**Background**

Small food packers must prove that every pack holds its declared weight. Spot checks by hand miss bad packs and need a person at the line. These packers want an automatic conveyor checkweigher: a machine that carries packs on belts and weighs each one without stopping it. We expect to sell about 300 a year. The maker is a stainless sheet-metal and machining shop.

**Goals**

- Weigh packs of up to 3 kg, 100 to 250 mm long and 60 to 200 mm wide.
- Handle 200 packs a minute, with a belt speed of at least 100 m/min.
- Weigh within 1 g up to 1.5 kg, and within 2 g up to 3 kg.
- Match lines whose belts run anywhere from 800 to 1100 mm above the floor.
- Let the operator lift each belt unit off for washing without tools.
- Show and print results at standing height.

**Constraints**

- Takes up no more than 1400 mm of line and 1200 mm of depth, with every adjuster in its worst position.
- Passes upright through a doorway 2.0 m high.
- Mass no more than 220 kg.
- Hosed down daily: IP65. Room temperature 5 to 35 °C.
- Runs from one 230 V single-phase socket. Electrical equipment to EN 60204-1. After an emergency stop, the belts restart only on a deliberate reset.
- Line signals and network each connect by an M12 socket.
- Build cost below €8,000.
- Tooling money covers a few small, simple tools. Only one technician is qualified to trim scales, so trimming must not tie up a whole machine.

# The design

**What a gram asks of a moving pack**

At 100 m/min a pack moves 1.67 m/s, and 200 packs a minute follow each other at 500 mm. One gram is 0.01 N, so any stray force matters more than strength does.

A pack can be weighed only while all of it is on the weighing belt. With 400 mm between axles, a 250 mm pack has (400 − 250)/1667 = 90 ms. I want to average the last 50 ms, which leaves 40 ms to settle. With 325 mm the whole window is 45 ms, so that loses. With 550 mm the machine takes 1436 mm of line over its clamp levers, which is too long. The infeed is also 400 mm; the outfeed only hands packs on and gets 325 mm.

**Crossing from belt to belt**

A 100 mm pack has its centre 50 mm behind its front, so neighbouring axles must be closer than that. Rollers of 32 mm with a 1 mm belt stand 40 mm apart and leave a 6 mm gap. A motor inside the roller would save a drive, but a 50 mm drum beside a 32 mm idler needs 49 mm between axles. With that idler drawn in a few millimetres to suit its belt, the short pack would tip into the gap.

So each belt has a motor below it and a toothed belt of 14:18 teeth. The motor's 0.32 N·m gives 0.32 × 18/14 / 0.0165 = 25 N at the belt, before losses. A 3 kg pack held back rubs on the belt and presses it on the bed; at a friction of 0.3 on both faces that needs 18 N. Belts are 225 mm wide for 200 mm packs.

**Keeping other forces off the scale**

If the weighing belt's motor stood on the frame, its toothed belt would pull with 0.32/0.0111 = 29 N, of which 25 N acts vertically on the scale. The motor therefore rides on the scale with its conveyor.

Four corner cells would need matching and summing. A force-compensating unit would take too much of the €8,000. One single-point strain-gauge cell does the job. It is milled from 7075-T6, with four webs 76 mm wide and 1.7 mm thick. Conveyor and pack together weigh about 132 N, so each web sees 132 × 34/4 = 1120 N·mm, or 31 MPa.

I estimate 1200 N/mm for the scale and 10.4 kg for what it carries. With 3 kg on top, its frequency is √(1.2×10⁶/13.4)/2π = 48 Hz. At 121 m/min the rollers turn at 19 Hz and the motor at 25 Hz. An oil dashpot of 2 N·s/mm gives a quarter of critical damping, so a disturbance fades with a time constant of about 13 ms, three of which fit into the 40 ms.

Water must stay out without anything rubbing. Cell, dashpot and stops stand in a welded housing. Four posts leave through silicone diaphragm boots in its lid. A large membrane vent keeps temperature changes from pressing on the boots. Stop nuts 0.3 mm under and over the load bridge protect the cell from a leaning hand.

Cell, dashpot, stops and load bridge sit on one 18 mm aluminium plinth. The technician builds and trims the scale on the bench, and it goes into the machine from above.

**A column behind the belts**

A four-legged table with a separate cabinet means two things to level and wash round, and its height is hard to change. I put most of the electrics in an upright column behind the belts, 500 mm wide and 1725 mm high. A low sloping base reaches forward under the belts, so the belts' centre line lies 195 mm inside the front feet. The terminal's centre is 1525 mm above the floor.

Walls are 3 mm 304 sheet with three horseshoe ribs. Column, base and door come to about 100 kg, of which some 70 kg is this sheet. At 5 mm it would add about 45 kg and leave next to nothing under the mass limit.

**Meeting the line's height**

A wedge-shaped carrier holds the scale and, on two perforated rails, the outer conveyors. Four M6 bolts fix it in rows of holes at 25 mm pitch along the column's front edges. Height changes only when a line changes, so a powered lift isn't worth its price. A Tr16 × 2 screw, self-locking at 2.4°, holds and winds the carrier while bolts and shims are out. The belts reach 775 to 1125 mm in steps, and the feet add 25 mm either way.

**Beds that come off by hand**

Each belt runs round a bed that stands on two cross bars, located by four dowels and held down by two toggle latches. Open them, raise the idler end, and the bed tips 3° toward its motor. The toothed belt goes slack and slips off, and the bed lifts away. The infeed's guides must first be drawn wide. Socket screws on their arms would call for a key, so a hand lever grips each arm. It is 40 mm long and swings a quarter turn outward, 7 mm above its clamp and 4 mm clear of the opened guide. The long beds have five ribs under their 1.5 mm decks, so that a pack doesn't ring on the sheet.

**Power and stopping**

One 24 V, 15 A supply feeds everything behind the mains filter. The stop button opens two contactors in series. They close again only on the reset button, whose loop runs through both mirror contacts.

**Making 300 a year**

- Sheet parts are laser-cut and bent, which needs no special dies. Edges that hands meet are brushed.
- Load cell, load bridge, side bars and cross bars are milled from aluminium, which keeps the weighed mass low.
- Rollers, axles and load posts are turned. Rollers are balanced.
- The scale's six mounting posts are faced and tapped after welding, in one clamping, since weld distortion would twist the cell.
- Gaskets are cut with simple rule dies. The boots need one small mould.

The main bought parts are the motors, drives, belts, bearings, latches, dashpot, lift screw, terminal, printer, switchgear and light barrier.

**Order of assembly**

1. Weld column and base, then fit feet, terminal, printer and switches.
2. Wire the mounting plate on the bench and bring it in through the door.
3. Weld and machine the carrier, lower it onto the lift screw, shim and bolt it.
4. Screw in the trimmed scale, close its lid, fit the rails.
5. Fit the three supports with their motors, and level the outer two to the weighing one.
6. Set on the beds, then fit guides, barrier, cables, cover and door. Calibrate.

**Check against the brief**

- Packs: met. The guides open from about 46 to 382 mm; lengths are covered above.
- Rate and speed: met. The belts run at 121 m/min. At 100 m/min, packs may follow at 400 mm, which is 250 a minute.
- Accuracy: to be tested. I estimate errors of 0.15 g at 1.5 kg and 0.55 g at 3 kg.
- Belt height 800 to 1100 mm: met, 750 to 1150 mm with the feet.
- Washing without tools: met. Latches free every bed, and hand levers free the infeed's guides.
- Display height: met, with the terminal's centre at 1525 mm and the printer's at 1480 mm.
- Line length: met, 1286 mm over a clamp lever, with the idler run out and the outer supports slid apart.
- Depth: met, 1016 mm with the guides wide open; the mains cord's loop needs about 50 more.
- Doorway: met, 1750 mm with the feet run out.
- Mass: estimated at 170 kg, to be weighed.
- IP65 and temperature: to be tested.
- 230 V supply, reset and M12 sockets: met as laid out. Conformity to EN 60204-1 is to be tested.
- Cost: not costed; bought parts, material and shop hours have to be added up against the €8,000 before release. The single cell, hand-wound lift, sheet parts without special dies and bought drives, terminal and printer serve it.
- Tooling and trimming: met by the rule dies, one mould and the bench-built scale.

Guarding of the toothed drives is missed. The toothed belts run open on their outer side; a guard fills each loop, and the drives limit the torque. A sleeve or hair can still be drawn in, so before release each drive needs a cover, clear of the scale, that opens by hand and whose switch stops the belts. The model lacks these covers and their switches. It has to be worked out how a cover stands on the rails and still lets its bed tip and lift, how the infeed's fits into the 41 mm between its axle bracket and the light barrier's bracket, and how the switches reach the safety relay, since trunk cable and junction block have no core to spare.

Some weak spots stay open. A torn boot lets water at the scale, so boots must be inspected; how often has yet to be settled. An idler run right out leaves only 2 mm to the next belt. If an outer support is also slid 5 mm inward in the rails' slots, the belts touch, so the slots need a stop on that side. The weighing bed must travel packed by itself, which the packing instructions have to say.

design.py (build123d, millimetres) builds the pieces and their assembly, and ends with product, the parts list, where each made piece names the folder of its shop programs. Its other words: bodies: what moves as one, the first standing still; joins: how the copies of a body hold; joints: a tree, each at 0 in the pose drawn; stops: copies that meet at the end of a range; couples: gears, screws, belts and cables; followers: pushed along until they touch; cables: drawn only; order: each copy with the way it comes from, and how far; show: about six seconds of the product at work; carries: the load of its use; yearly: how many are made in a year; spec: the ratings, loads, sizes and flows of such a product; drives: what moves each axis; tools: tool points with their payload. Part 1 of 6:

FILE: design.py
"""In-motion checkweigher, column type: 3 kg, three belts of 225, 120 m/min.

+x points to the rear door, x = 0 is the belts' centre line, and packs run toward -y.
"""

from functools import partial
from itertools import pairwise
from math import asin, copysign, cos, degrees, pi, radians, sin, tan

from build123d import *


X, Y, Z = Vector(1, 0, 0), Vector(0, 1, 0), Vector(0, 0, 1)
SIDES = (1, -1)

# Sheet gauges, threads and their holes
THIN, PANEL, SHEET, PLATE = 1.52, 1.9, 3.04, 6.35
PLATE_BEND_R = 10
BRUSHED_EDGE = 0.3  # brushed off the cut edges that a hand meets
PITCH = {3: 0.5, 4: 0.7, 5: 0.8, 6: 1, 8: 1.25, 10: 1.5, 16: 2}
CLEAR = {3: 3.4, 4: 4.5, 5: 5.5, 6: 6.6, 8: 9}
FLATS = {4: 7, 6: 10, 8: 13, 16: 24}
SUNK_HEAD = 2.24  # ISO 10642: the head's diameter over the thread's
DEVICE_HOLE, NOTCH_W, NOTCH_ACROSS = 22.5, 3.2, 24.1  # IEC 60947-5-1, for 22 mm devices
STOP_SEAL, RESET_SEAL, DEVICE_SEAL, SOCKET_SEAL, VENT_SEAL = (26, 60), (26, 34), (22, 30), (16, 22), (12, 20)  # flat rings, as (inside, outside)
LOCK_SHAFT, SWITCH_SHAFT, STOP_SHAFT, RESET_SHAFT = (10.8, -8), (8, 5), (11.8, 9), (11.8, -5)  # a shaft's diameter, and the height of its O-ring
O_RING, O_RING_ROOM, O_RING_GROOVE = 1.5, 1.25, 2
GLAND_HOLE, GLAND_H, GLAND_SEAL_T, GLAND_LIFT = {12: 12.3, 16: 16.3, 20: 20.3}, {12: 22, 16: 25, 20: 28}, 1, 0.8
WASHER_T, SPRING_WASHER_T, NYLON_WASHER_T, SEAL_T, SQUEEZED_SEAL = 1.6, 1.5, 1, 2, 1.6
CLINCH_HOLE, CLOSED_NUT_HOLE, CLOSED_NUT_THREAD = 5.4, 8, (-1.4, 5.7)  # for the self-clinching nuts: open M4, closed M5
RELIEF_W, RELIEF_D = 3, 8
DRILL_POINT, TAP_RUN = 0.3, 3  # a drill's cone in diameters; the hole beyond a thread in pitches
UNDERCUT_W, UNDERCUT_DEEP = {5: 1.5, 6: 2, 8: 2.5, 10: 3}, 0.75  # a stud's relief: its width, and its depth in pitches

# Column and base; heights are above the base's underside
BASE_Z = 125
COLUMN_H, HALF_W = 1600, 250
INNER_W = HALF_W - SHEET
TOE_X, EDGE_X, FRONT_X, BEND_X, REAR_X = -195, 277, 300, 488, 602
BEVEL, ROOF_SLOPE = 25, 45
BEVEL_L = (REAR_X - BEND_X) / cos(radians(BEVEL))
CORNER_W = HALF_W - BEVEL_L * sin(radians(BEVEL))
REAR_W = CORNER_W - SHEET * cos(radians(BEVEL))
EAVES_W = CORNER_W - SHEET / cos(radians(BEVEL))
INNER_BEND = (BEND_X - SHEET * tan(radians(BEVEL / 2)), INNER_W)
INNER_CORNER = (REAR_X - SHEET, EAVES_W + SHEET * tan(radians(BEVEL)))
EDGE_PROUD = 3  # the side walls stand so far over roof and base
ROOF_Z = COLUMN_H - EDGE_PROUD
EAVES_Z = ROOF_Z - (REAR_X - BEND_X) * tan(radians(ROOF_SLOPE))
TOE_H, HEEL_H = 100, 250
BASE_SLOPE = Vector(FRONT_X - TOE_X, 0, HEEL_H - TOE_H).normalized()
BASE_TOP = Plane((TOE_X, 0, TOE_H), BASE_SLOPE, BASE_SLOPE.cross(Y))
RIB_Y, RIB_TOE, RIB_EYE_AT, RIB_EYE_D = 150, 15, (180, 100), 80
COLUMN_RIBS, RIB_FRONT_W, RIB_SIDE_W, RIB_REAR_W, RIB_SNIPE = (530, 830, 1130), 16, 40, 20, 6
FEED_AT, GROMMET_HOLE = (385, RIB_SIDE_W / 2 - INNER_W), 12  # where the mains passes the ribs
EDGE_TOP, KNEE_R = 1215, 300
HOLE_PITCH = 25
ROW_X, ROW_Z, ROW_HOLES, ROW_HOLE_D = 290, 285, 37, 7
GLAND_Z, CORD_Y = 320, 105
SWITCH_X, SWITCH_Z, SWITCH_PLATE = 428, 1185, (64, 64, 4)
TRUNK_X, DATA_X = 390, 440
SOCKET_Z, SOCKET_XS, VENT_X = 400, (TRUNK_X, 340), DATA_X  # sockets for line signals and network
STOP_AT, RESET_AT, USB_AT = (-195, 1200), (-195, 1080), (195, 1200)
EARTH_YS, EARTH_Z, STUD_SEAT, LUG_T, LUG_MOUTH = (110, 150), 350, 3, 0.8, (20, 0, 2.6)

# Cables, and the grips that take their pull; a grip's origin lies on its cable's axis
CORD_D, FEED_D, DATA_D, LEAD_D, SENSOR_LEAD_D = 9, 7, 6.5, 6, 4.5
TRUNK_D = 13  # nine phases of 0.75 mm2, earth, and four screened leads for Hall sensors and barrier
CABLE_BEND = 4  # a bend's radius in diameters
GRIP_W, GRIP_T, GRIP_RISE, GRIP_CAP, GRIP_REACH = 32, 14, 19, 10, 36
GRIP_SCREWS = [(0, side * 10) for side in SIDES]
CLIP_T = 0.8
CLIP_EYE = (10, 0, CLIP_T + LEAD_D / 2)

# Feet
FEET = [(x, side * HALF_W) for x in (BEND_X, TOE_X) for side in SIDES]
BOSS_D, BOSS_UNDER, BOSS_OVER, BOSS_DOME, BOSS_THREAD = 38.1, 28, 70, 16, 82
FOOT_D, FOOT_H, FOOT_TRAVEL, LOCK_NUT_H = 80, 150, 25, 8

# Door
DOOR_W, DOOR_H, DOOR_DEEP, DOOR_X, DOOR_Z = 382, 1060, 15, 625, 890
OPENING_W, OPENING_H, OPENING_R = 330, 970, 7
COLLAR_W, COLLAR_H, COLLAR_DEEP = OPENING_W + 30, OPENING_H + 30, 17.7
GASKET_W, GASKET_T = 18, 6
PEG_D, PEG_HOLE, PEG_INSET, PEG_SPIGOT_D = 7.938, 8.4, 13, 6
PEG_NECK_D, PEG_RAMP, PEG_NECK_L, PEG_HEAD_L = 4.5, 2.5, 2.5, 2
PEGS = [(side * (DOOR_W / 2 - PEG_INSET), DOOR_H / 2 - PEG_INSET) for side in SIDES]
LOCKS = [(side * 143, z) for side in SIDES for z in (-435, 0, 435)]
LOCK_GRIP, CAM_T, LOCK_FLATS = DOOR_X - REAR_X + SHEET, 4, 20
DOOR_EARTH_AT = (80, -400)

# Terminal and printer
TERMINAL_AT, TERMINAL_W, TERMINAL_H = (71, 1400), 344, 272
PRINTER_AT, PRINTER_W, PRINTER_H = (-178, 1355), 126, 190
TERMINAL_DEEP, PRINTER_DEEP, BEZEL_T, BEZEL_RIM = 55, 95, 8, 15
SCREEN, SCREEN_T, SCREEN_Z = (250, 188), 3, BEZEL_T - 4
TERMINAL_JACKS = {"control": (120, -42), "network": (90, -32), "usb": (TERMINAL_AT[0] - USB_AT[0], -42)}  # in the case's underside, as (along, depth)
PRINTER_JACK, JACK_DEEP = (0, -50), 4
TERMINAL_SCREWS = [(u * (TERMINAL_W / 2 - 7), v * (TERMINAL_H / 2 - 7)) for u in (-1, 0, 1) for v in (-1, 0, 1) if u or v]
PRINTER_SCREWS = [(u * (PRINTER_W / 2 - 7), v * (PRINTER_H / 2 - 7)) for u in SIDES for v in (-1, 0, 1)]
FOAM_T, BEZEL_BOSS_D = 2.4, 7
FLAP_PIVOT, FLAP_LATCH, FLAP_SEAL, FLAP_SEAL_W = (0, 84, 13), (0, -78, BEZEL_T), (98, 136), 5
TONGUE_L, TONGUE_W, TONGUE_T, KEEPER_T = 9, 7, 2.5, 3

# Mounting plate; places are (y, z) about its middle
MOUNT_X, MOUNT_Z, MOUNT_W, MOUNT_H = 325, 830, 310, 820
MOUNT_POSTS = [(u * 140, v * 395) for u in SIDES for v in SIDES]
SPACER_D, END_THREAD = 15.875, 12
ROW_Y, ROW_L = 25, 250
POWER_Z, DRIVES_Z, CONTROL_Z, TERMINALS_Z = 270, 75, -120, -290
HAT_RAILS = (POWER_Z, DRIVES_Z, TERMINALS_Z)
HAT_H = 7.5
DUCT_W, DUCT_DEEP, DUCT_WALL = 30, 50, 2
DUCT_SLOT_W, DUCT_SLOT_PITCH, DUCT_SLOT_FROM, DUCT_SLOT_TO = 7, 12.5, 10, 44
DUCTS = [slot * DUCT_SLOT_PITCH for slot in (29, 14, -2, -17)]
RISER_Y, RISER_L = -120, 760
FIXING_SPAN, RISER_SPAN = 200, 700

# Switchgear, as (width, height, depth, poles above and below), and its places
BREAKER, FILTER, SUPPLY, CONTACTOR = (36, 86, 72, 2), (45, 90, 70, 3), (65, 124, 125, 5), (45, 78, 86, 5)
BREAKER_AT, FILTER_AT, SUPPLY_AT, *CONTACTORS_AT = ((y, POWER_Z) for y in (-82, -41, 20, 81, 126.5))
FUSES, RELAY, DRIVE = (60, 80, 60, 5), (35, 100, 115, 6), (45, 110, 100, 4)
FUSES_AT, RELAY_AT, *DRIVES_AT = ((y, DRIVES_Z) for y in (-70, -22, 24, 75, 126))
BLOCK_PITCH, BLOCKS, EARTH_BLOCKS = DUCT_SLOT_PITCH / 2, 14, 4
BLOCK_ROW = BLOCKS + EARTH_BLOCKS + 2
BLOCK, END_BRACKET = (BLOCK_PITCH - 0.1, 56, 46, 1), (BLOCK_PITCH - 0.1, 48, 36, 1)
FIRST_BRACKET_AT, *BLOCKS_AT, LAST_BRACKET_AT = ((ROW_Y + (k - (BLOCK_ROW - 1) / 2) * BLOCK_PITCH, TERMINALS_Z) for k in range(BLOCK_ROW))
MAINS_BLOCKS_AT, EARTH_BLOCKS_AT, TRUNK_BLOCKS_AT = BLOCKS_AT[:2], BLOCKS_AT[2:2 + EARTH_BLOCKS], BLOCKS_AT[2 + EARTH_BLOCKS:]
SHOULDER, WIRE_ENTRY = 14, 24  # below a case's front
STRIP_X, STRIP_H = 36, 12

# Circuit boards. A port is a row of screw terminals: the edge that it faces, its place along that edge, its poles
CONTROL_BOARD, SMALL_BOARD = (160, 100), (90, 60)
STANDOFF_D, STANDOFF_H, BOARD_T, BOARD_CORNER, BOARD_HOLE = 4.2, 12, 1.6, 2, 3.2
POLE_PITCH, PORT_INSET, PORT_ENTRY_H = 3.5, 6, 3
CONTROL_PORTS = {
    "supply": (-Y, -56, 2), "scale": (-Y, -25, 4), "barrier": (-Y, 25, 3), "line": (-Y, 56, 4),
    "infeed": (Y, -56, 4), "weighing": (Y, -37.5, 4), "outfeed": (Y, -19, 4), "relay": (Y, 19, 2), "printer": (Y, 37.5, 4), "terminal": (Y, 56, 4),
}
WEIGHING_PORTS = {"link": (X, 0, 4), "cell": (-X, 0, 6)}

# Carrier; heights are above its deck
CARRIER_Z = 700  # the belts lie at 900; the row of holes and the feet set them from 750 to 1150
CARRIER_DOWN, CARRIER_UP = 5 * HOLE_PITCH, 9 * HOLE_PITCH + 5
SLIDER_W, SLIDER_T, SLIDER_X = 15.875, 7.938, FRONT_X - 0.2
SLIDER_HEEL, KEEP_TOP = BASE_Z + HEEL_H + CARRIER_DOWN - CARRIER_Z, CARRIER_Z + CARRIER_UP - BASE_Z
SHIM, SHIM_W, SHIM_TAB = THIN, 13, 25
CHEEK_W = INNER_W - SHIM - SLIDER_T
DECK_W = CHEEK_W - SHEET
NOSE_X, BROW_X, BACK_X, TAIL_X = -300, -265, FRONT_X - 38, FRONT_X - 1  # the cheeks run on past the back, behind which the lift screw stands
NOSE_H, BELLY_SLOPE = 73, 12
BELLY_L, CHEEK_L = ((x - NOSE_X) / cos(radians(BELLY_SLOPE)) for x in (BACK_X, TAIL_X))
BELLY = Plane((NOSE_X, 0, -NOSE_H), X, Z).rotated((0, BELLY_SLOPE, 0))
LEDGE, REAR_LEDGE, LEDGE_SEAM = 29, 40, 1
WING_FROM, WING_TO, WING_W, WING_R = -254, 248, 269, 15
CARRIER_BOLTS = (-15, -15 - 6 * HOLE_PITCH)
HATCH_L, HATCH_W = BELLY_L - LEDGE - REAR_LEDGE, 2 * (CHEEK_W - LEDGE)
HATCH_MIDDLE = LEDGE + HATCH_L / 2
COVER_SEAL_W, COVER_GAP, COVER_SPACER_D = 22, 4, 10
LEDGE_SCREWS = [(HATCH_MIDDLE + s, side * (HATCH_W + COVER_SEAL_W) / 2) for s in (-200, 0, 200) for side in SIDES]
END_SCREWS = [(HATCH_MIDDLE + side * (HATCH_L + COVER_SEAL_W) / 2, y) for side in SIDES for y in (-190, 0, 190)]
COVER_SCREWS = LEDGE_SCREWS + END_SCREWS
ENTRY_X, ENTRY_Z, ENTRY_W, ENTRY_H, ENTRY_HOLE_UP = 200, -62, 34, 60, 12
DECK_GLANDS = ((60, -185), (190, -110), (60, 185), (190, 110), (-60, -185))
DRAIN_AT = (LEDGE + HATCH_L - 14, 0)  # at the cover's low end
CARRIER_EARTH_AT, LEVEL_AT = (230, -130), (230, 0)
SHELF_SCREWS = ((64, -48), (64, -66), (110, -99))
SHELF, SHELF_AT, SMALL_BOARD_AT = (114, 88), (114, -63), (121, -54)

# Lift screw, between the carrier's back and the column
LIFT_X, LIFT_D, LIFT_PITCH, LIFT_JOURNAL_D = (BACK_X + FRONT_X) / 2, 16, 2, 12
LIFT_FLANGE, LIFT_FLANGE_T, LIFT_HUB_D, LIFT_HUB_L = (58, 30), 8, 22, 16
LIFT_SCREWS = [(0, side * 21) for side in SIDES]
LIFT_LUG_W, LIFT_LUG_T, LIFT_LUG_TIP = 76, 7.94, 16
LIFT_FOOT_Z, LIFT_NUT_Z = BASE_Z + HEEL_H + 22, CARRIER_Z - 148  # where the two flanges bear, above the floor
LIFT_TOP = LIFT_NUT_Z + LIFT_HUB_L + CARRIER_UP

# Rails
RAIL_X, RAIL_H, RAIL_FLANGE, RAIL_HOLES = 100, 78, 28, 45
RAIL_ROWS = (17, 52)
TIE_Y = (RAIL_HOLES - 1) * HOLE_PITCH / 2
RAIL_L = 2 * TIE_Y + 20
RAIL_BOLT_X, RAIL_BOLT_Y = 84, 259.5
LIP_GAP = 5
JACK_H, JACK_SLIDE = 14, 10  # an outer conveyor is set 4 up or down on its nuts, and 5 either way in the rails' slots

# Conveyors; places are measured from the drive axle's middle
NAMES = ("outfeed", "weighing", "infeed")
SHORT, LONG, AXLE_GAP = 325, 400, 40  # with an idler run right out, its belt still passes the next at 2
LENGTHS = (SHORT, LONG, LONG)
STARTS = [sum(LENGTHS[:k]) + k * AXLE_GAP - sum(LENGTHS) / 2 - AXLE_GAP for k in range(3)]
ROLLER_D, ROLLER_BORE, ROLLER_X, CROWN = 32, 19.05, 131, 0.2
BELT_W, BELT_T = 225, 1
BELT_TOP = ROLLER_D / 2 + BELT_T
BED_X, SUPPORT_H, LIP_X = 138, 100, 155
AXLE_Z = CARRIER_Z + RAIL_H + LIP_GAP + SUPPORT_H
BED_FROM, BED_SHORT_BY, DECK_SHORT_BY = 18, 22.5, 14  # the deck's edge leaves a nip of 4 at the idler
DECK_SCREW = (63, -6.5)
BAR_W, BAR_H = 15.875, 25.4
BAR_X = BED_X - THIN - BAR_W / 2
DECK_RIBS, DECK_RIB_X = range(36, LONG, 80), BAR_X - BAR_W / 2  # under the long beds' decks
DECK_RIB_H, DECK_RIB_FLANGE, DECK_RIB_LIP, DECK_RIB_SCREW = 26, 16, 10, (-10, 4)
CROSS_T, CROSS_CHORD, CROSS_FOOT = 12.7, 30, JACK_H - LIP_GAP - SUPPORT_H
CROSS_HORN, HORN_TIP, HORN_TAPER = 20, 12, (-22, -33)  # the belt returns between the tips, 10 clear of each
CROSS_FROM, CROSS_SHORT_BY = 90, 55
MOTOR_WALL_FROM, LATCH_WALL_FROM, WALL_SHORT_BY = 3, 45, 32
BED_TILT = 3  # degrees by which an unlatched bed tips toward its motor
WALL_SCREWS, WALL_THREAD = (-39, -78), 14
DOWEL_D, DOWEL_L, DOWEL_DEEP = 5, 20, 12
DOWEL_SEAT_D, DOWEL_PILOT, DOWEL_SOCKET = DOWEL_D - 0.02, (4.8, DOWEL_DEEP + 1), (5.5, 10)  # reamed for a press fit; drilled holes as (diameter, depth)
CROSS_FIXING_X = 60
BEARING_D, BEARING_BORE, BEARING_W = 24, 12, 6
SEAT_D, JOURNAL_D = BEARING_D - 0.01, BEARING_BORE - 0.02  # M7 for the turning outer ring; f6, on which the standing inner ring slides
IDLER_SEAT_X, DRIVE_SEAT_X, END_PLAY = 124, 113, 0.5  # a roller's rear bearing locates it; the front one floats so far either way
FRONT_SEAT_X, FRONT_STEP_X = IDLER_SEAT_X - END_PLAY, IDLER_SEAT_X + BEARING_W
AXLE_D, AXLE_END_D, AXLE_THREAD, AXLE_STUD = 14.287, 9.98, 8, 10.5
SLEEVE_BORE = 10.1
BRACKET_X, BRACKET_T, BRACKET_FOOT, BRACKET_END = 159, 4.5, 30, 44
APRON_Z, APRON_T = -24, 2.5
PILOT_D, PILOT = 10.05, 1.5
BRACKET_SCREWS = ((36, 6.5), (36, -6.5))
FORK_T, FORK_TAIL, FORK_TIP, FORK_GAP = 9.53, 53, 7, 10.1
TAKE_IN, TAKE_OUT = 6, 4  # run right in, an idler covers its forks' tips, and the shortest belt slips off with 3 to spare
FORK_SLOT = TAKE_IN + round(AXLE_END_D / 2)
FORK_SCREWS = (-32, -45)
TENSION_X, TENSION_L = BED_X + 4.5, TAKE_IN + round(AXLE_END_D) + TAKE_OUT  # the take-up ends where the screws' heads seat on the axle
LATCH_PIVOT, CLAW_PIVOT, LATCH_SWING, CLAW_SWING = (10, 0, -38), (9, 0, -54), 50, 100  # shut, the claw's pivot lies 2 past centre
LATCH_SCREWS = (-29, -47)
LATCH_PIN_D, LATCH_PIN_L, LATCH_STUD, LATCH_FLATS = 9, 9.5, 12, (10, 3)
LATCH_NECK_D, LATCH_NECK_L = 5, 4

# Toothed drive: 5M pulleys and a belt of 42 teeth
TOOTH_PITCH, ROLLER_TEETH, MOTOR_TEETH = 5, 18, 14
CENTRES, MOTOR_ANGLE = 64.9, 30
MOTOR_WAY = Vector(0, sin(radians(MOTOR_ANGLE)), -cos(radians(MOTOR_ANGLE)))
TEETH_X, TEETH_W, DRIVE_BELT_W = 140.5, 11, 9
GROOVE_W, GROOVE_DEEP = 3.3, 2.15
PULLEY_BORE, SPIGOT_L = 18, 11
FLANGE_D, FLANGE_T, FLANGE_BORE, FLANGE_HUB_D, FLANGE_HUB_L = 31, 1.5, 15, PULLEY_BORE + 0.04, 7  # the hub is a press fit
GUARD_WIDTHS, GUARD_GAPS, GUARD_SCREW = (18, 13), (2.5, 4), (13, -18)  # at the roller and at the motor
GUARD_T, GUARD_STEP, GUARD_PLAY = 15.5, 1.5, 0.1
MOTOR_D, MOTOR_L, MOTOR_CIRCLE, MOTOR_SPIGOT, MOTOR_SHAFT, MOTOR_SLIDE = 54, 115, 36, 20, 8, 3
MOTOR_SOCKET, MOTOR_SOCKET_H, PLUG_OUTLET = (MOTOR_D / 2, 0, 12 - MOTOR_L), 9, (22, 0, 18)

# The scale stands between the rails; y is measured from the weighing conveyor's middle, heights from the carrier's deck
SCALE_Y = STARTS[1] + LONG / 2
BAR_YS = (CROSS_FROM - LONG / 2, LONG / 2 - CROSS_SHORT_BY)
POST_D, POST_X, POST_TOP, POST_FOOT, POST_THREAD = 19.05, 55, 5, -45, 16
SCALE_POSTS = [(side * POST_X, y) for side in SIDES for y in (-72, -15, 105)]
CHANNEL_X, CHANNEL_Z = POST_X - POST_D / 2, -53
CLIP_SCREWS = [(20, y, CHANNEL_Z) for y in (-90, 70)]
PLINTH_W, PLINTH_T, PLINTH_ENDS = 127, 18, (BAR_YS[0] + 6, BAR_YS[1] - 6)
CELL_L, CELL_W, CELL_H, CELL_PAD, CELL_PAD_Y, CELL_THREAD = 140, 76, 45, 3, 34, 16
CELL_Y, CELL_Z, CELL_TOP = -5, POST_TOP + PLINTH_T, CELL_H + 2 * CELL_PAD
CELL_EYE_D, CELL_EYE_Y, CELL_WEB = 14, 17, 1.7
CELL_EYE_Z = (CELL_H - CELL_EYE_D) / 2 - CELL_WEB
CELL_EYES = [(CELL_W / 2, u * CELL_EYE_Y, CELL_TOP / 2 + v * CELL_EYE_Z) for u in SIDES for v in SIDES]
CELL_SCREWS, CELL_DOWELS = [(side * 29, y) for side in SIDES for y in (42, 62)], [(side * 29, 52) for side in SIDES]
CELL_COUNTERBORE, CELL_DOWEL_D = (11, 8), DOWEL_D + 0.03
GAUGE, GAUGE_T, GAUGE_X, SPAN_RESISTOR = (8, 12), 0.4, 6, (5, 10)
BRIDGE_PADS, PAD_H = [(u * 4, v * 5) for u, v in ((-1, 1), (1, 1), (1, -1), (-1, -1))], 1.4  # supply +, signal -, supply -, signal +
WELL, WELL_R, WELL_Y, WELL_DEEP, POTTING_T = 34, 6, -47, 9, 1.5
CELL_LEAD_AT = (0, -CELL_L / 2, CELL_PAD + CELL_H - WELL_DEEP / 2)
BRIDGE_Z, BRIDGE_W, BRIDGE_ENDS = CELL_Z + CELL_TOP, 95.25, (BAR_YS[0] - 9, BAR_YS[1] + 9)
BRIDGE_T = RAIL_H + JACK_H - BRIDGE_Z
CORNER_X = 37
BAR_SCREWS = [(side * CORNER_X, y) for side in SIDES for y in BAR_YS]
OVERLOAD_STOPS = [(side * CORNER_X, y) for side in SIDES for y in (BAR_YS[0] + 20, BAR_YS[1] - 20)]
STOP_GAP, STOP_L, STOP_SUNK, STOP_HOLE = 0.3, 95, 14, 10  # the gaps are set on the bench, under the conveyor's weight; a pack of 3 kg takes 0.05 at most
DAMPER_Y, DAMPER_D, DAMPER_H, DAMPER_STUD, DAMPER_ROD_TOP = 93, 40, 34, 12, 78
LOAD_POST_L, LOAD_POST_STUD, LOAD_POST_THREAD, LOAD_POST_FLATS = 34, 15, 17, (13, 8)
SCALE_BAR_FOOT = CROSS_FOOT + LOAD_POST_L

# The scale's housing; places are measured from its middle
HOUSING_W, HOUSING_L, HOUSING_Y = 139, 290, sum(BAR_YS) / 2
LID_W, LID_L, LID_Z = 184, 310, 111
RIM_Z = LID_Z - SHEET - COVER_GAP
LID_SCREWS = [(side * (LID_W - COVER_SEAL_W) / 2, y) for side in SIDES for y in (-135, -45, 45, 135)]
HOUSING_GLAND_AT, HOUSING_VENT_AT = (-20, -HOUSING_L / 2, 50), (-35, HOUSING_L / 2, 45)
LARGE_VENT, LARGE_VENT_HOLE, LARGE_VENT_SEAL = 32, 32.5, (32, 40)
BOOT_HOLE, BOOT_BORE, BOOT_SEAT_D, BOOT_SEAT_L, BOOT_WALL = 30, 26, 12, 6, 1
BOOT_GRIP, BOOT_SQUEEZE = 0.25, 0.7  # by which a boot presses on hole and seat, and on the cross bar
BOOT_RISE = BRIDGE_Z + BRIDGE_T + LOAD_POST_L - BOOT_SEAT_L - LID_Z

# Guides, light barrier and a pack
ROD_D, CLAMP_OFFSET, CLAMP_T, CLAMP_SCREW = 12.7, 16, 22, 13
GUIDE_X, UPRIGHT_X, ARM_Z = 100, 205, 52
GUIDE_L, GUIDE_HOLE, ARM_L = 380, 4.8, 190
GUIDE_GAP, GUIDE_KNEE, GUIDE_FLARE, FLARE_ANGLE = 4, 24, 20, 30
GUIDE_WINDOW, GUIDE_WINDOW_YS = (16, 14), (-150, -90, 90, 150)
STUB_STUD, STUB_FLATS, STUB_COLLAR = 15, (10, 8), (25.4, 5)
GUIDE_SPAN = LONG - CROSS_SHORT_BY - CROSS_FROM
GUIDE_LEVER_L, GUIDE_LEVER_STUD, GUIDE_LEVER_SWING = 40, 16, 90
BEAM_X, BEAM_Y, BEAM_Z = 200, 8 * HOLE_PITCH, AXLE_Z + BELT_TOP + 15 - CARRIER_Z
BARRIER_W, SENSOR_HOLE, REFLECTOR_SCREWS = 40, 18.5, (22, -22)  # the hole takes an M18 sensor to IEC 60947-5-2
PACK_Y = 400


# ---------------------------------------------------------------- features


def at(point, way, x_dir=None):
    """The place at a point whose z axis runs along way."""
    return Plane(origin=point, x_dir=x_dir, z_dir=way).location


def x_plane(x):
    """Sketches in (y, z); extrudes toward +x."""
    return Plane.YZ.offset(x)


def y_plane(y):
    """Sketches in (x, z); extrudes toward -y."""
    return Plane.XZ.offset(-y)


def z_plane(z):
    return Plane.XY.offset(z)


def outline(plane, corners):
    """A closed sketch through corners (u, v) or (u, v, radius)."""
    points = [corner[:2] for corner in corners]
    if sum(a[0] * b[1] - a[1] * b[0] for a, b in pairwise(points + points[:1])) < 0:
        points.reverse()
    with BuildSketch(plane) as sketch:
        Polygon(*points, align=None)
        for u, v, *radius in corners:
            if radius:
                fillet(sketch.vertices().sort_by_distance((u, v, 0))[0], radius[0])
    return sketch.sketch


def panel(plane, width, height, radius=0, centre=(0, 0)):
    """A rectangle with round corners."""
    rounding = (radius,) if radius else ()
    corners = ((-1, -1), (1, -1), (1, 1), (-1, 1))
    return outline(plane, [(centre[0] + u * width / 2, centre[1] + v * height / 2, *rounding) for u, v in corners])


def obround(plane, length, width, angle=0, centre=(0, 0)):
    with BuildSketch(plane) as sketch:
        with Locations(centre):
            SlotOverall(length, width, rotation=angle)
    return sketch.sketch


def hexagon(plane, flats):
    with BuildSketch(plane) as sketch:
        RegularPolygon(flats / 2, 6, major_radius=False)
    return sketch.sketch


def flatted(plane, diameter, flats, centre=(0, 0)):
    """A circle with four flats."""
    with BuildSketch(plane) as sketch:
        with Locations(centre):
            Circle(diameter / 2)
            Rectangle(flats, flats, mode=Mode.INTERSECT)
    return sketch.sketch


def folded(plane, points, thickness, radius=None):
    """The section of a bent sheet: the points run along one face, with the metal on their left."""
    inside = radius or thickness
    face = [Vector(point) for point in points]
    lefts = [Z.cross(b - a).normalized() for a, b in pairwise(face)]
    near, far = [points[0]], [tuple(face[0] + lefts[0] * thickness)[:2]]
    for corner, (before, after) in zip(face[1:], pairwise(lefts)):
        opposite = corner + (before + after) * (thickness / (1 + before.dot(after)))
        turns_left = before.cross(after).Z > 0
        near.append((corner.X, corner.Y, inside + thickness * turns_left))
        far.append((opposite.X, opposite.Y, inside + thickness * (not turns_left)))
    return outline(plane, [*near, points[-1], tuple(face[-1] + lefts[-1] * thickness)[:2], *reversed(far)])


def block(xs, ys, zs, mode=Mode.ADD):
    """A box between two values on each axis."""
    with Locations((sum(xs) / 2, sum(ys) / 2, sum(zs) / 2)):
        Box(*(abs(b - a) for a, b in (xs, ys, zs)), mode=mode)


def turned(profile, mode=Mode.ADD):
    """Revolves a profile of (radius, z) about z."""
    revolve(outline(Plane.XZ, profile), Axis.Z, mode=mode)


def both_ends(half):
    """Half an outline of corners (u, v), followed by its image about v = 0."""
    return [*half, *((u, -v, *rounding) for u, v, *rounding in reversed(half))]


def rod_profile(length, diameter=ROD_D):
    """The profile of a bar with both ends chamfered."""
    r = diameter / 2
    return [(r - 0.5, 0), (r, 0.5), (r, length - 0.5), (r - 0.5, length), (0, length)]


def drill(points, face_way, diameter, depth):
    """Holes into the face that looks along face_way."""
    with Locations(*(at(point, face_way) for point in points)):
        Cylinder(diameter / 2, depth, align=(Align.CENTER, Align.CENTER, Align.MAX), mode=Mode.SUBTRACT)


def blind(points, face_way, diameter, depth):
    """Holes that end in the drill's point."""
    drill(points, face_way, diameter, depth)
    with Locations(*(at(Vector(point) - face_way * depth, -face_way) for point in points)):
        Cone(diameter / 2, 0, DRILL_POINT * diameter, align=(Align.CENTER, Align.CENTER, Align.MIN), mode=Mode.SUBTRACT)


def core(size):
    """The tap drill of a coarse thread."""
    return round(size - PITCH[size], 1)


def tap(points, face_way, size, depth):
    """Blind tapped holes, drilled deeper than the thread."""
    drill(points, face_way, size, depth)
    blind(points, face_way, core(size), depth + TAP_RUN * PITCH[size])


def countersink(points, face_way, size):
    """Seats for ISO 10642 heads."""
    with Locations(*(at(point, face_way) for point in points)):
        Cone(size / 2, SUNK_HEAD * size / 2, (SUNK_HEAD - 1) * size / 2, align=(Align.CENTER, Align.CENTER, Align.MAX), mode=Mode.SUBTRACT)


def cut_edges(sheet):
    """The edges in which the two sides of a flat or bent sheet end."""
    faces, beside = sheet.faces().sort_by(SortBy.AREA), {}
    for face in faces:
        for edge in face.edges():
            beside.setdefault(edge, []).append(face)
    sides, edges = list(faces[-2:]), ShapeList()
    for side in sides:
        for edge in side.edges():
            beyond = next(face for face in beside[edge] if face != side)
            if beyond.normal_at(edge @ 0.5).get_angle(side.normal_at(edge @ 0.5)) > 30:
                edges.append(edge)
            elif beyond not in sides:
                sides.append(beyond)
    return edges


def break_edges(edges, size):
    """A size of 0 leaves them square, as they come off the laser."""
    if size:
        chamfer(edges, size)


def keyed_hole(plane):
    """The cut-out for a 22 mm device, with the notch for its key along the plane's y axis."""
    drill([plane.origin], plane.z_dir, DEVICE_HOLE, SHEET)
    reach = NOTCH_ACROSS - DEVICE_HOLE / 2
    extrude(panel(plane, NOTCH_W, reach, centre=(0, reach / 2)), -SHEET, mode=Mode.SUBTRACT)


def dowel_seats(points, face_way, diameter=DOWEL_SEAT_D):
    """Drilled and reamed."""
    blind(points, face_way, *DOWEL_PILOT)
    drill(points, face_way, diameter, DOWEL_DEEP)


def cross_bars(length):
    return CROSS_FROM, length - CROSS_SHORT_BY


def pulley_radius(teeth):
    return (teeth * TOOTH_PITCH / pi - 1.14) / 2


def board_holes(size, centre=(0, 0)):
    """One in each corner; the control board has two more between its ports."""
    columns = (1, 0, -1) if size == CONTROL_BOARD else SIDES
    return [(centre[0] + u * (size[0] / 2 - 5), centre[1] + v * (size[1] / 2 - 5)) for u in columns for v in SIDES]


def port_middle(size, port):
    way, along, _ = port
    return way * (abs(way.dot(Vector(size))) / 2 - PORT_INSET) + Z.cross(way) * along


def base_height(x):
    return TOE_H + (x - TOE_X) * BASE_SLOPE.Z / BASE_SLOPE.X


def belly(along):
    """The point (x, z) so far along the carrier's underside."""
    point = BELLY.from_local_coords((along, 0))
    return point.X, point.Z


# ---------------------------------------------------------------- column and base


def boss_notch(plane, u):
    half = BOSS_D / 2 + 0.1
    return outline(plane, [(u - half, -1), (u + half, -1), (u + half, BOSS_OVER, BOSS_DOME), (u - half, BOSS_OVER, BOSS_DOME)])


def side_wall(edge_break):
    """The wall at -y, from the toe to the rear bevel, with its perforated front edge."""
    bevel_way = X.rotate(Axis.Z, BEVEL)
    bevel = Plane((BEND_X, -HALF_W, 0), bevel_way, bevel_way.cross(Z))
    outside = y_plane(-HALF_W)
    front = [(TOE_X, TOE_H + EDGE_PROUD), (EDGE_X, base_height(EDGE_X) + EDGE_PROUD, KNEE_R), (EDGE_X, EDGE_TOP, 5),
             (FRONT_X - 2, EDGE_TOP + 10, 3), (FRONT_X - 2, COLUMN_H), (TOE_X, COLUMN_H)]
    with BuildPart() as wall:
        extrude(folded(Plane.XY, [(TOE_X, -HALF_W), (BEND_X, -HALF_W), (REAR_X, -CORNER_W)], SHEET), COLUMN_H)
        extrude(outline(outside, front), -SHEET, mode=Mode.SUBTRACT)
        extrude(outline(bevel, [(2, COLUMN_H), (BEVEL_L, EAVES_Z + 4), (BEVEL_L, COLUMN_H)]), -SHEET, mode=Mode.SUBTRACT)
        drill([(ROW_X, -HALF_W, ROW_Z + k * HOLE_PITCH) for k in range(ROW_HOLES)], -Y, ROW_HOLE_D, SHEET)
        edges = cut_edges(wall)
        weld_root = edges.filter_by(Axis.Z).sort_by(Axis.Y)[-1]  # lies against the rear wall
        break_edges([edge for edge in edges if edge != weld_root], edge_break)
        extrude(boss_notch(outside, TOE_X), -SHEET, mode=Mode.SUBTRACT)
        extrude(boss_notch(outside, BEND_X), -SHEET - 0.5, mode=Mode.SUBTRACT)
        extrude(boss_notch(bevel, 0), -SHEET - 0.5, mode=Mode.SUBTRACT)
    return wall.part


def make_switch_side_wall(edge_break=BRUSHED_EDGE):
    with BuildPart() as wall:
        add(side_wall(edge_break))
        keyed_hole(Plane((SWITCH_X, -HALF_W, SWITCH_Z), X, -Y))
    return wall.part


def make_far_side_wall(edge_break=BRUSHED_EDGE):
    with BuildPart() as wall:
        mirror(side_wall(edge_break), Plane.XZ)
        for x, size in ((TRUNK_X, 20), (DATA_X, 16)):  # glands for the carrier's cables
            drill([(x, HALF_W, GLAND_Z)], Y, GLAND_HOLE[size], SHEET)
        drill([(x, HALF_W, SOCKET_Z) for x in SOCKET_XS], Y, GLAND_HOLE[16], SHEET)
        drill([(VENT_X, HALF_W, SOCKET_Z)], Y, GLAND_HOLE[12], SHEET)
    return wall.part


def make_front_wall(edge_break=BRUSHED_EDGE):
    """The front wall runs on over two bends as the roof."""
    fall = X.rotate(Axis.Y, ROOF_SLOPE)
    slope = Plane((BEND_X, 0, ROOF_Z), fall, fall.cross(Y))
    slope_l = (REAR_X - BEND_X) / fall.X
    face = x_plane(FRONT_X)
    with BuildPart() as wall:
        extrude(folded(Plane.XZ, [(REAR_X, EAVES_Z), (BEND_X, ROOF_Z), (FRONT_X, ROOF_Z), (FRONT_X, PLATE)], SHEET), INNER_W, both=True)
        for side in SIDES:
            taper = [(3, side * INNER_W), (3, side * (INNER_W - 1.4)), (slope_l, side * EAVES_W), (slope_l, side * INNER_W)]
            extrude(outline(slope, taper), -SHEET, mode=Mode.SUBTRACT)
            block((BEND_X - 4, BEND_X + 4), (side * (INNER_W - 1.4), side * INNER_W), (EAVES_Z, ROOF_Z), Mode.SUBTRACT)
        break_edges(wall.edges().group_by(Axis.X)[-1], edge_break)  # the eaves; the other edges are welded
        # Cut-outs for terminal, printer, stop and reset buttons and USB socket, and the base's vent
        for (y, z), width, height, screws in ((TERMINAL_AT, TERMINAL_W, TERMINAL_H, TERMINAL_SCREWS), (PRINTER_AT, PRINTER_W, PRINTER_H, PRINTER_SCREWS)):
            extrude(panel(face, width - 2 * BEZEL_RIM + 1, height - 2 * BEZEL_RIM + 1, 3, (y, z)), SHEET, mode=Mode.SUBTRACT)
            drill([(FRONT_X, y + u, z + v) for u, v in screws], -X, CLEAR[4], SHEET)
        for place in (STOP_AT, RESET_AT):
            keyed_hole(Plane((FRONT_X, *place), -Y, -X))
        for place, diameter in ((USB_AT, DEVICE_HOLE), ((0, HEEL_H / 2), 6)):
            drill([(FRONT_X, *place)], -X, diameter, SHEET)
    return wall.part


def make_rear_wall(edge_break=BRUSHED_EDGE):
    top = EAVES_Z - SHEET * cos(radians(ROOF_SLOPE))
    with BuildPart() as wall:
        block((REAR_X - SHEET, REAR_X), (-REAR_W, REAR_W), (0, top))
        extrude(panel(x_plane(REAR_X), OPENING_W, OPENING_H, OPENING_R, (0, DOOR_Z)), -SHEET, mode=Mode.SUBTRACT)
        inside, *_, outside = wall.faces().sort_by(Axis.X)
        break_edges(outside.edges() + inside.inner_wires().edges(), edge_break)
        drill([(REAR_X, CORD_Y, GLAND_Z)], X, GLAND_HOLE[16], SHEET)
        drill([(REAR_X, y, DOOR_Z + z) for y, z in PEGS], X, PEG_SPIGOT_D + 0.1, SHEET)
    return wall.part


def make_door_collar():
    """Half of the raised lip on which the door's gasket seals"""
    y, z = COLLAR_W / 2, COLLAR_H / 2
    with BuildPart() as collar:
        extrude(folded(Plane.YZ, [(0, -z), (y, -z), (y, z), (0, z)], SHEET), COLLAR_DEEP)
    return collar.part


def make_base_deck(edge_break=BRUSHED_EDGE):
    end = Vector(FRONT_X, 0, HEEL_H) - BASE_SLOPE * (SHEET * BASE_SLOPE.Z / BASE_SLOPE.X)
    with BuildPart() as deck:
        extrude(folded(Plane.XZ, [(end.X, end.Z), (TOE_X, TOE_H), (TOE_X, 0)], SHEET), INNER_W, both=True)
        break_edges(cut_edges(deck).group_by(Axis.Z)[0], edge_break)  # under the toe; the other edges are welded
        for side in SIDES:
            extrude(boss_notch(x_plane(TOE_X), side * HALF_W), SHEET, mode=Mode.SUBTRACT)
    return deck.part


def make_floor():
    """A heavy plate closes base and column from below, and takes the forks that lift the machine"""
    half = [(TOE_X + SHEET, INNER_W), (*INNER_BEND, SHEET), INNER_CORNER]
    with BuildPart() as floor:
        extrude(outline(Plane.XY, both_ends(half)), PLATE)
        drill([(x, y, PLATE) for x, y in FEET], Z, BOSS_D + 0.2, PLATE)
    return floor.part


def make_base_rib():
    """Ties floor, deck and front wall together"""
    under = BASE_TOP.offset(-SHEET)
    toe = under.from_local_coords((RIB_TOE, 0))
    heel = toe + BASE_SLOPE * ((FRONT_X - toe.X) / BASE_SLOPE.X)
    with BuildPart() as rib:
        extrude(outline(Plane.XZ, [(toe.X, PLATE), (FRONT_X, PLATE), (FRONT_X, heel.Z), (toe.X, toe.Z)]), SHEET / 2, both=True)
        drill([y_plane(SHEET / 2).from_local_coords(RIB_EYE_AT)], Y, RIB_EYE_D, SHEET)
    return rib.part


def make_column_rib():
    """A horseshoe that ties all four walls together, so that the column keeps its shape round the door's opening"""
    front, (bend, side), (rear, corner) = FRONT_X + SHEET, INNER_BEND, INNER_CORNER
    outside = [(front, side - RIB_SNIPE), (front + RIB_SNIPE, side), (bend, side, SHEET), (rear, corner, RIB_SNIPE)]
    inside = [(rear, corner - RIB_REAR_W), (bend, side - RIB_SIDE_W, 20), (front + RIB_FRONT_W, side - RIB_SIDE_W, 20)]
    with BuildPart() as rib:
        extrude(outline(Plane.XY, both_ends(outside + inside)), -SHEET)
        drill([FEED_AT], Z, GROMMET_HOLE, SHEET)
    return rib.part


def make_foot_boss():
    r = BOSS_D / 2
    with BuildPart() as boss:
        turned([(0, -BOSS_UNDER), (r - 2, -BOSS_UNDER), (r, 2 - BOSS_UNDER), (r, BOSS_OVER, BOSS_DOME), (0, BOSS_OVER)])
        tap([(0, 0, -BOSS_UNDER)], -Z, 16, BOSS_THREAD)
    return boss.part


def make_keep_strip():
    """Inside a perforated edge; keeps the carrier from tipping out while its bolts are moved"""
    with BuildPart() as strip:
        block((0, PLATE), (-PLATE / 2, PLATE / 2), (HEEL_H, KEEP_TOP))
    return strip.part


def make_plate_post():
    """Carries the mounting plate off the front wall"""
    length = MOUNT_X - PANEL - FRONT_X - SHEET
    with BuildPart() as post:
        turned([(0, 0), *rod_profile(length, SPACER_D)])
        tap([(0, 0, length)], Z, 6, END_THREAD)
    return post.part


def make_door(edge_break=BRUSHED_EDGE):
    """A tray whose outer face is x = 0; its corners are welded shut, and drawn open as bent"""
    y, z = DOOR_W / 2, DOOR_H / 2
    bend, corner_gap = 2 * THIN, THIN + 0.2
    with BuildPart() as door:
        extrude(folded(Plane.XY, [(-DOOR_DEEP, -y), (0, -y), (0, y), (-DOOR_DEEP, y)], THIN), z - bend, both=True)
        extrude(folded(Plane.XZ, [(-DOOR_DEEP, -z), (0, -z), (0, z), (-DOOR_DEEP, z)], THIN), y - bend, both=True)
        for side in SIDES:
            block((-DOOR_DEEP, -bend), (side * y, side * (y - THIN)), (corner_gap - z, z - corner_gap))
            block((-DOOR_DEEP, -bend), (corner_gap - y, y - corner_gap), (side * z, side * (z - THIN)))
        break_edges(cut_edges(door).filter_by_position(Axis.X, -DOOR_DEEP - THIN, -bend - THIN), edge_break)  # the flanges, by which it is lifted
        drill([(0, *place) for place in PEGS], X, PEG_HOLE, THIN)
        for place in LOCKS:  # the usual cut-out of quarter-turn locks; its flats keep the housing from turning
            extrude(flatted(Plane.YZ, DEVICE_HOLE, LOCK_FLATS + 0.2, place), -THIN, mode=Mode.SUBTRACT)
    return door.part


def make_door_peg():
    """Stands on the rear wall, outside the seal. Unlocked, the door hangs in its neck; the ramp lifts the door into place again."""
    r, neck, spigot, face = PEG_D / 2, PEG_NECK_D / 2, PEG_SPIGOT_D / 2, DOOR_X - REAR_X
    head = face + PEG_RAMP + PEG_NECK_L
    tip = head + PEG_HEAD_L
    with BuildPart() as peg:
        turned([(0, -SHEET), (spigot - 0.4, -SHEET), (spigot, 0.4 - SHEET), (spigot, 0), (r, 0), (r, face), (neck, face + PEG_RAMP), (neck, head), (r, head),
                (r, tip - 1), (r - 1, tip), (0, tip)])
    return peg.part


def make_door_gasket():
    """Foam; the collar's edge squeezes its middle by a good third"""
    width, height = COLLAR_W - SHEET, COLLAR_H - SHEET
    with BuildPart() as gasket:
        extrude(panel(Plane.YZ, width + GASKET_W, height + GASKET_W, 5), -GASKET_T)
        extrude(panel(Plane.YZ, width - GASKET_W, height - GASKET_W, 3), -GASKET_T, mode=Mode.SUBTRACT)
    return gasket.part


def make_grip_tab():
    """Welded inside a wall where a cable comes in; it carries the cable's grip"""
    tip, half = -GRIP_T / 2 - 2, GRIP_W / 2
    with BuildPart() as tab:
        extrude(outline(Plane.XY, [(GRIP_REACH, half), (tip, half, 4), (tip, -half, 4), (GRIP_REACH, -half)]), -PLATE)
        drill(GRIP_SCREWS, Z, 4, PLATE)
    return tab.part


HAT_SCREWS = [(ROW_Y + side * FIXING_SPAN / 2, z) for z in HAT_RAILS for side in SIDES]
DUCT_SCREWS = [(ROW_Y + side * FIXING_SPAN / 2, z) for z in DUCTS for side in SIDES] + [(RISER_Y, side * RISER_SPAN / 2) for side in SIDES]
CONTROL_POSTS = board_holes(CONTROL_BOARD, (ROW_Y, CONTROL_Z))


def make_mounting_plate():
    """Carries the switchgear; its face is x = 0"""
    with BuildPart() as plate:
        extrude(panel(Plane.YZ, MOUNT_W, MOUNT_H, 5), -PANEL)
        for places, diameter in ((MOUNT_POSTS, 7), (HAT_SCREWS + DUCT_SCREWS, CLINCH_HOLE), (CONTROL_POSTS, STANDOFF_D)):
            drill([(0, *place) for place in places], X, diameter, PANEL)
    return plate.part


def bare_board(size):
    with BuildPart() as board:
        extrude(panel(Plane.XY, *size, BOARD_CORNER), BOARD_T)
        drill([(x, y, BOARD_T) for x, y in board_holes(size)], Z, BOARD_HOLE, BOARD_T)
    return board.part


def make_control_board():
    """Controller with the links to scale, drives, barrier, terminal and line"""
    return bare_board(CONTROL_BOARD)


def make_weighing_board():
    """Bridge supply, converter, filter and RS-485 link"""
    return bare_board(SMALL_BOARD)


# ---------------------------------------------------------------- carrier and scale


def make_near_cheek(edge_break=BRUSHED_EDGE):
    """The carrier's side at -y: a ledge for the cover below; on top a wing, whose holes take eye bolts before they take the rails."""
    outside = y_plane(-CHEEK_W)
    flank = Plane(BELLY.origin - Y * CHEEK_W, BELLY.x_dir, -Y)
    ledge_l = HATCH_L - 2 * LEDGE_SEAM
    ledge_section = Plane(BELLY.from_local_coords((LEDGE + LEDGE_SEAM, 0)), Y, BELLY.x_dir)
    with BuildPart() as cheek:
        extrude(outline(outside, [(*corner, 2 * SHEET) for corner in (belly(0), belly(CHEEK_L), (TAIL_X, 0), (BROW_X, 0))]), -SHEET)
        block((WING_FROM - RELIEF_W, WING_TO + RELIEF_W), (-CHEEK_W, -DECK_W), (-RELIEF_D, 0), Mode.SUBTRACT)
        extrude(folded(x_plane(WING_FROM), [(-DECK_W, -RELIEF_D), (-DECK_W, 0), (-WING_W, 0)], SHEET), WING_TO - WING_FROM)
        fillet(cheek.edges().filter_by(Axis.Z).group_by(Axis.Y)[0], WING_R)
        extrude(panel(flank, ledge_l + 2 * RELIEF_W, 2 * RELIEF_D, centre=(HATCH_MIDDLE, 0)), -SHEET, mode=Mode.SUBTRACT)
        extrude(folded(ledge_section, [(-CHEEK_W, RELIEF_D), (-CHEEK_W, 0), (LEDGE - CHEEK_W, 0)], SHEET), ledge_l)
        break_edges(cut_edges(cheek), edge_break)
        extrude(obround(outside, ENTRY_H, ENTRY_W, 90, (ENTRY_X, ENTRY_Z)), -SHEET, mode=Mode.SUBTRACT)
        drill([(x, -CHEEK_W, z) for x, z in SHELF_SCREWS], -Y, CLEAR[5], SHEET)
        drill([(side * RAIL_BOLT_X, -RAIL_BOLT_Y, 0) for side in SIDES], Z, CLEAR[6], SHEET)
        drill([BELLY.from_local_coords(place) for place in LEDGE_SCREWS], -BELLY.z_dir, CLOSED_NUT_HOLE, SHEET)
    return cheek.part


def make_far_cheek(edge_break=BRUSHED_EDGE):
    with BuildPart() as cheek:
        mirror(make_near_cheek(edge_break), Plane.XZ)
    return cheek.part

def make_slider():
    """Welded to a cheek: runs greased behind a keep strip, takes the carrier's bolts, and lands on the base at the lowest setting"""
    with BuildPart() as slider:
        block((SLIDER_X - SLIDER_W, SLIDER_X), (-SLIDER_T / 2, SLIDER_T / 2), (SLIDER_HEEL, 0))
        drill([(ROW_X, SLIDER_T / 2, z) for z in CARRIER_BOLTS], Y, 6, SLIDER_T)
    return slider.part


def make_slider_shim():
    """Hangs on a slider by its tab. It is drawn out to let the carrier run freely, and at the new height the gauge that fills the gap goes in"""
    with BuildPart() as shim:
        extrude(folded(Plane.YZ, [(0, SLIDER_HEEL + 10), (0, SHIM), (SHIM_TAB, SHIM)], SHIM), SHIM_W / 2, both=True)
        drill([(0, 0, z) for z in CARRIER_BOLTS], Y, ROW_HOLE_D, SHIM)
    return shim.part


def make_lift_lug():
    """One on the column bears the lift screw, and one on the carrier lies on its nut; the welded edge looks toward +x"""
    with BuildPart() as lug:
        extrude(outline(Plane.XY, both_ends([(FRONT_X - LIFT_X, LIFT_LUG_W / 2), (-LIFT_LUG_TIP, LIFT_LUG_W / 2, 10)])), -LIFT_LUG_T)
        drill([(0, 0)], Z, LIFT_HUB_D + 1, LIFT_LUG_T)
        drill(LIFT_SCREWS, Z, 5, LIFT_LUG_T)
    return lug.part


def make_carrier_deck(edge_break=BRUSHED_EDGE):
    """Back, top and nose in one sheet, with a ledge for the cover at each end."""
    section = [belly(BELLY_L - REAR_LEDGE), belly(BELLY_L), (BACK_X, 0), (BROW_X, 0), belly(0), belly(LEDGE)]
    with BuildPart() as deck:
        extrude(folded(Plane.XZ, section, SHEET), DECK_W, both=True)
        break_edges(cut_edges(deck), edge_break)
        drill([(x, SCALE_Y + y, 0) for x, y in SCALE_POSTS], Z, POST_D + 0.2, SHEET)  # the scale's posts are welded in all round
        drill([(x, y, 0) for x, y in DECK_GLANDS], Z, GLAND_HOLE[12], SHEET)  # glands for the leads of motors, barrier and cell
        drill([BELLY.from_local_coords(place) for place in END_SCREWS], -BELLY.z_dir, CLOSED_NUT_HOLE, SHEET)
    return deck.part


def hatch(margin, radius):
    """The opening between the carrier's ledges, with that margin all round."""
    return panel(Plane.XY, HATCH_L + 2 * margin, HATCH_W + 2 * margin, radius, (HATCH_MIDDLE, 0))


def make_carrier_cover(edge_break=BRUSHED_EDGE):
    """Closes the carrier from below; its screws clamp it on spacers"""
    with BuildPart() as cover:
        extrude(hatch(COVER_SEAL_W, 5), -SHEET)
        break_edges(cut_edges(cover), edge_break)
        drill(COVER_SCREWS, Z, CLEAR[5] + 1, SHEET)  # the ledges are bent and welded, so the screws have play
        drill([DRAIN_AT], Z, GLAND_HOLE[12], SHEET)
    return cover.part


def make_cover_gasket():
    """Closed-cell foam, squeezed by a third between cover and ledges"""
    with BuildPart() as gasket:
        extrude(hatch(COVER_SEAL_W, 5), -GASKET_T)
        extrude(hatch(0, 3), -GASKET_T, mode=Mode.SUBTRACT)
        drill(COVER_SCREWS, Z, COVER_SPACER_D, GASKET_T)
    return gasket.part


def make_cell_bed():
    """Welded under the deck, with which it makes a closed beam from cheek to cheek"""
    section = [(-CHANNEL_X, -SHEET), (-CHANNEL_X, CHANNEL_Z), (CHANNEL_X, CHANNEL_Z), (CHANNEL_X, -SHEET)]
    with BuildPart() as bed:
        extrude(folded(Plane.XZ, section, SHEET), DECK_W, both=True)
        drill(CLIP_SCREWS, -Z, 4, SHEET)
        drill([(0, 0, CHANNEL_Z)], -Z, 6, SHEET)  # vents the beam
    return bed.part


def make_scale_post():
    """Welded to cell bed and deck; all six are then faced and tapped in one set-up"""
    with BuildPart() as post:
        turned([(0, POST_FOOT), (POST_D / 2, POST_FOOT), (POST_D / 2, POST_TOP), (0, POST_TOP)])
        tap([(0, 0, POST_TOP)], Z, 8, POST_THREAD)
    return post.part


def make_board_plate():
    """Carries a board inside either cheek"""
    with BuildPart() as plate:
        extrude(panel(Plane.XZ, *SHELF, 4, SHELF_AT), PLATE / 2, both=True)
        drill([(x, PLATE / 2, z) for x, z in SHELF_SCREWS], Y, 5, PLATE)
        drill([(x, PLATE / 2, z) for x, z in board_holes(SMALL_BOARD, SMALL_BOARD_AT)], Y, STANDOFF_D, PLATE)
    return plate.part


def make_scale_plinth():
    """Carries cell, damper and stops, so that the scale is built and trimmed on the bench, and changed from above as a whole"""
    with BuildPart() as plinth:
        block((-PLINTH_W / 2, PLINTH_W / 2), PLINTH_ENDS, (-PLINTH_T, 0))
        drill(SCALE_POSTS, Z, CLEAR[8], PLINTH_T)
        drill([*OVERLOAD_STOPS, (0, DAMPER_Y)], Z, 8, PLINTH_T)
        drill([(x, CELL_Y - y) for x, y in CELL_SCREWS], Z, 6, PLINTH_T)
        dowel_seats([(x, CELL_Y - y, 0) for x, y in CELL_DOWELS], Z)
    return plinth.part


def cell_blank(stock=0):
    """Outline and window, with so much stock on the two pads."""
    end, low, high, back, slant = CELL_L / 2, -stock, CELL_TOP + stock, CELL_PAD + CELL_H, 4
    root, pad = CELL_PAD_Y - slant, CELL_PAD_Y + stock * slant / CELL_PAD
    side_view = [(-end, low), (-pad, low), (-root, CELL_PAD, 10), (end, CELL_PAD), (end, high), (pad, high), (root, back, 10), (-end, back)]
    with BuildPart() as blank:
        extrude(outline(Plane.YZ, side_view), CELL_W / 2, both=True)
        extrude(panel(Plane.YZ, 2 * CELL_EYE_Y, 2 * CELL_EYE_Z, 10, (0, CELL_TOP / 2)), CELL_W / 2, both=True, mode=Mode.SUBTRACT)
    return blank.part
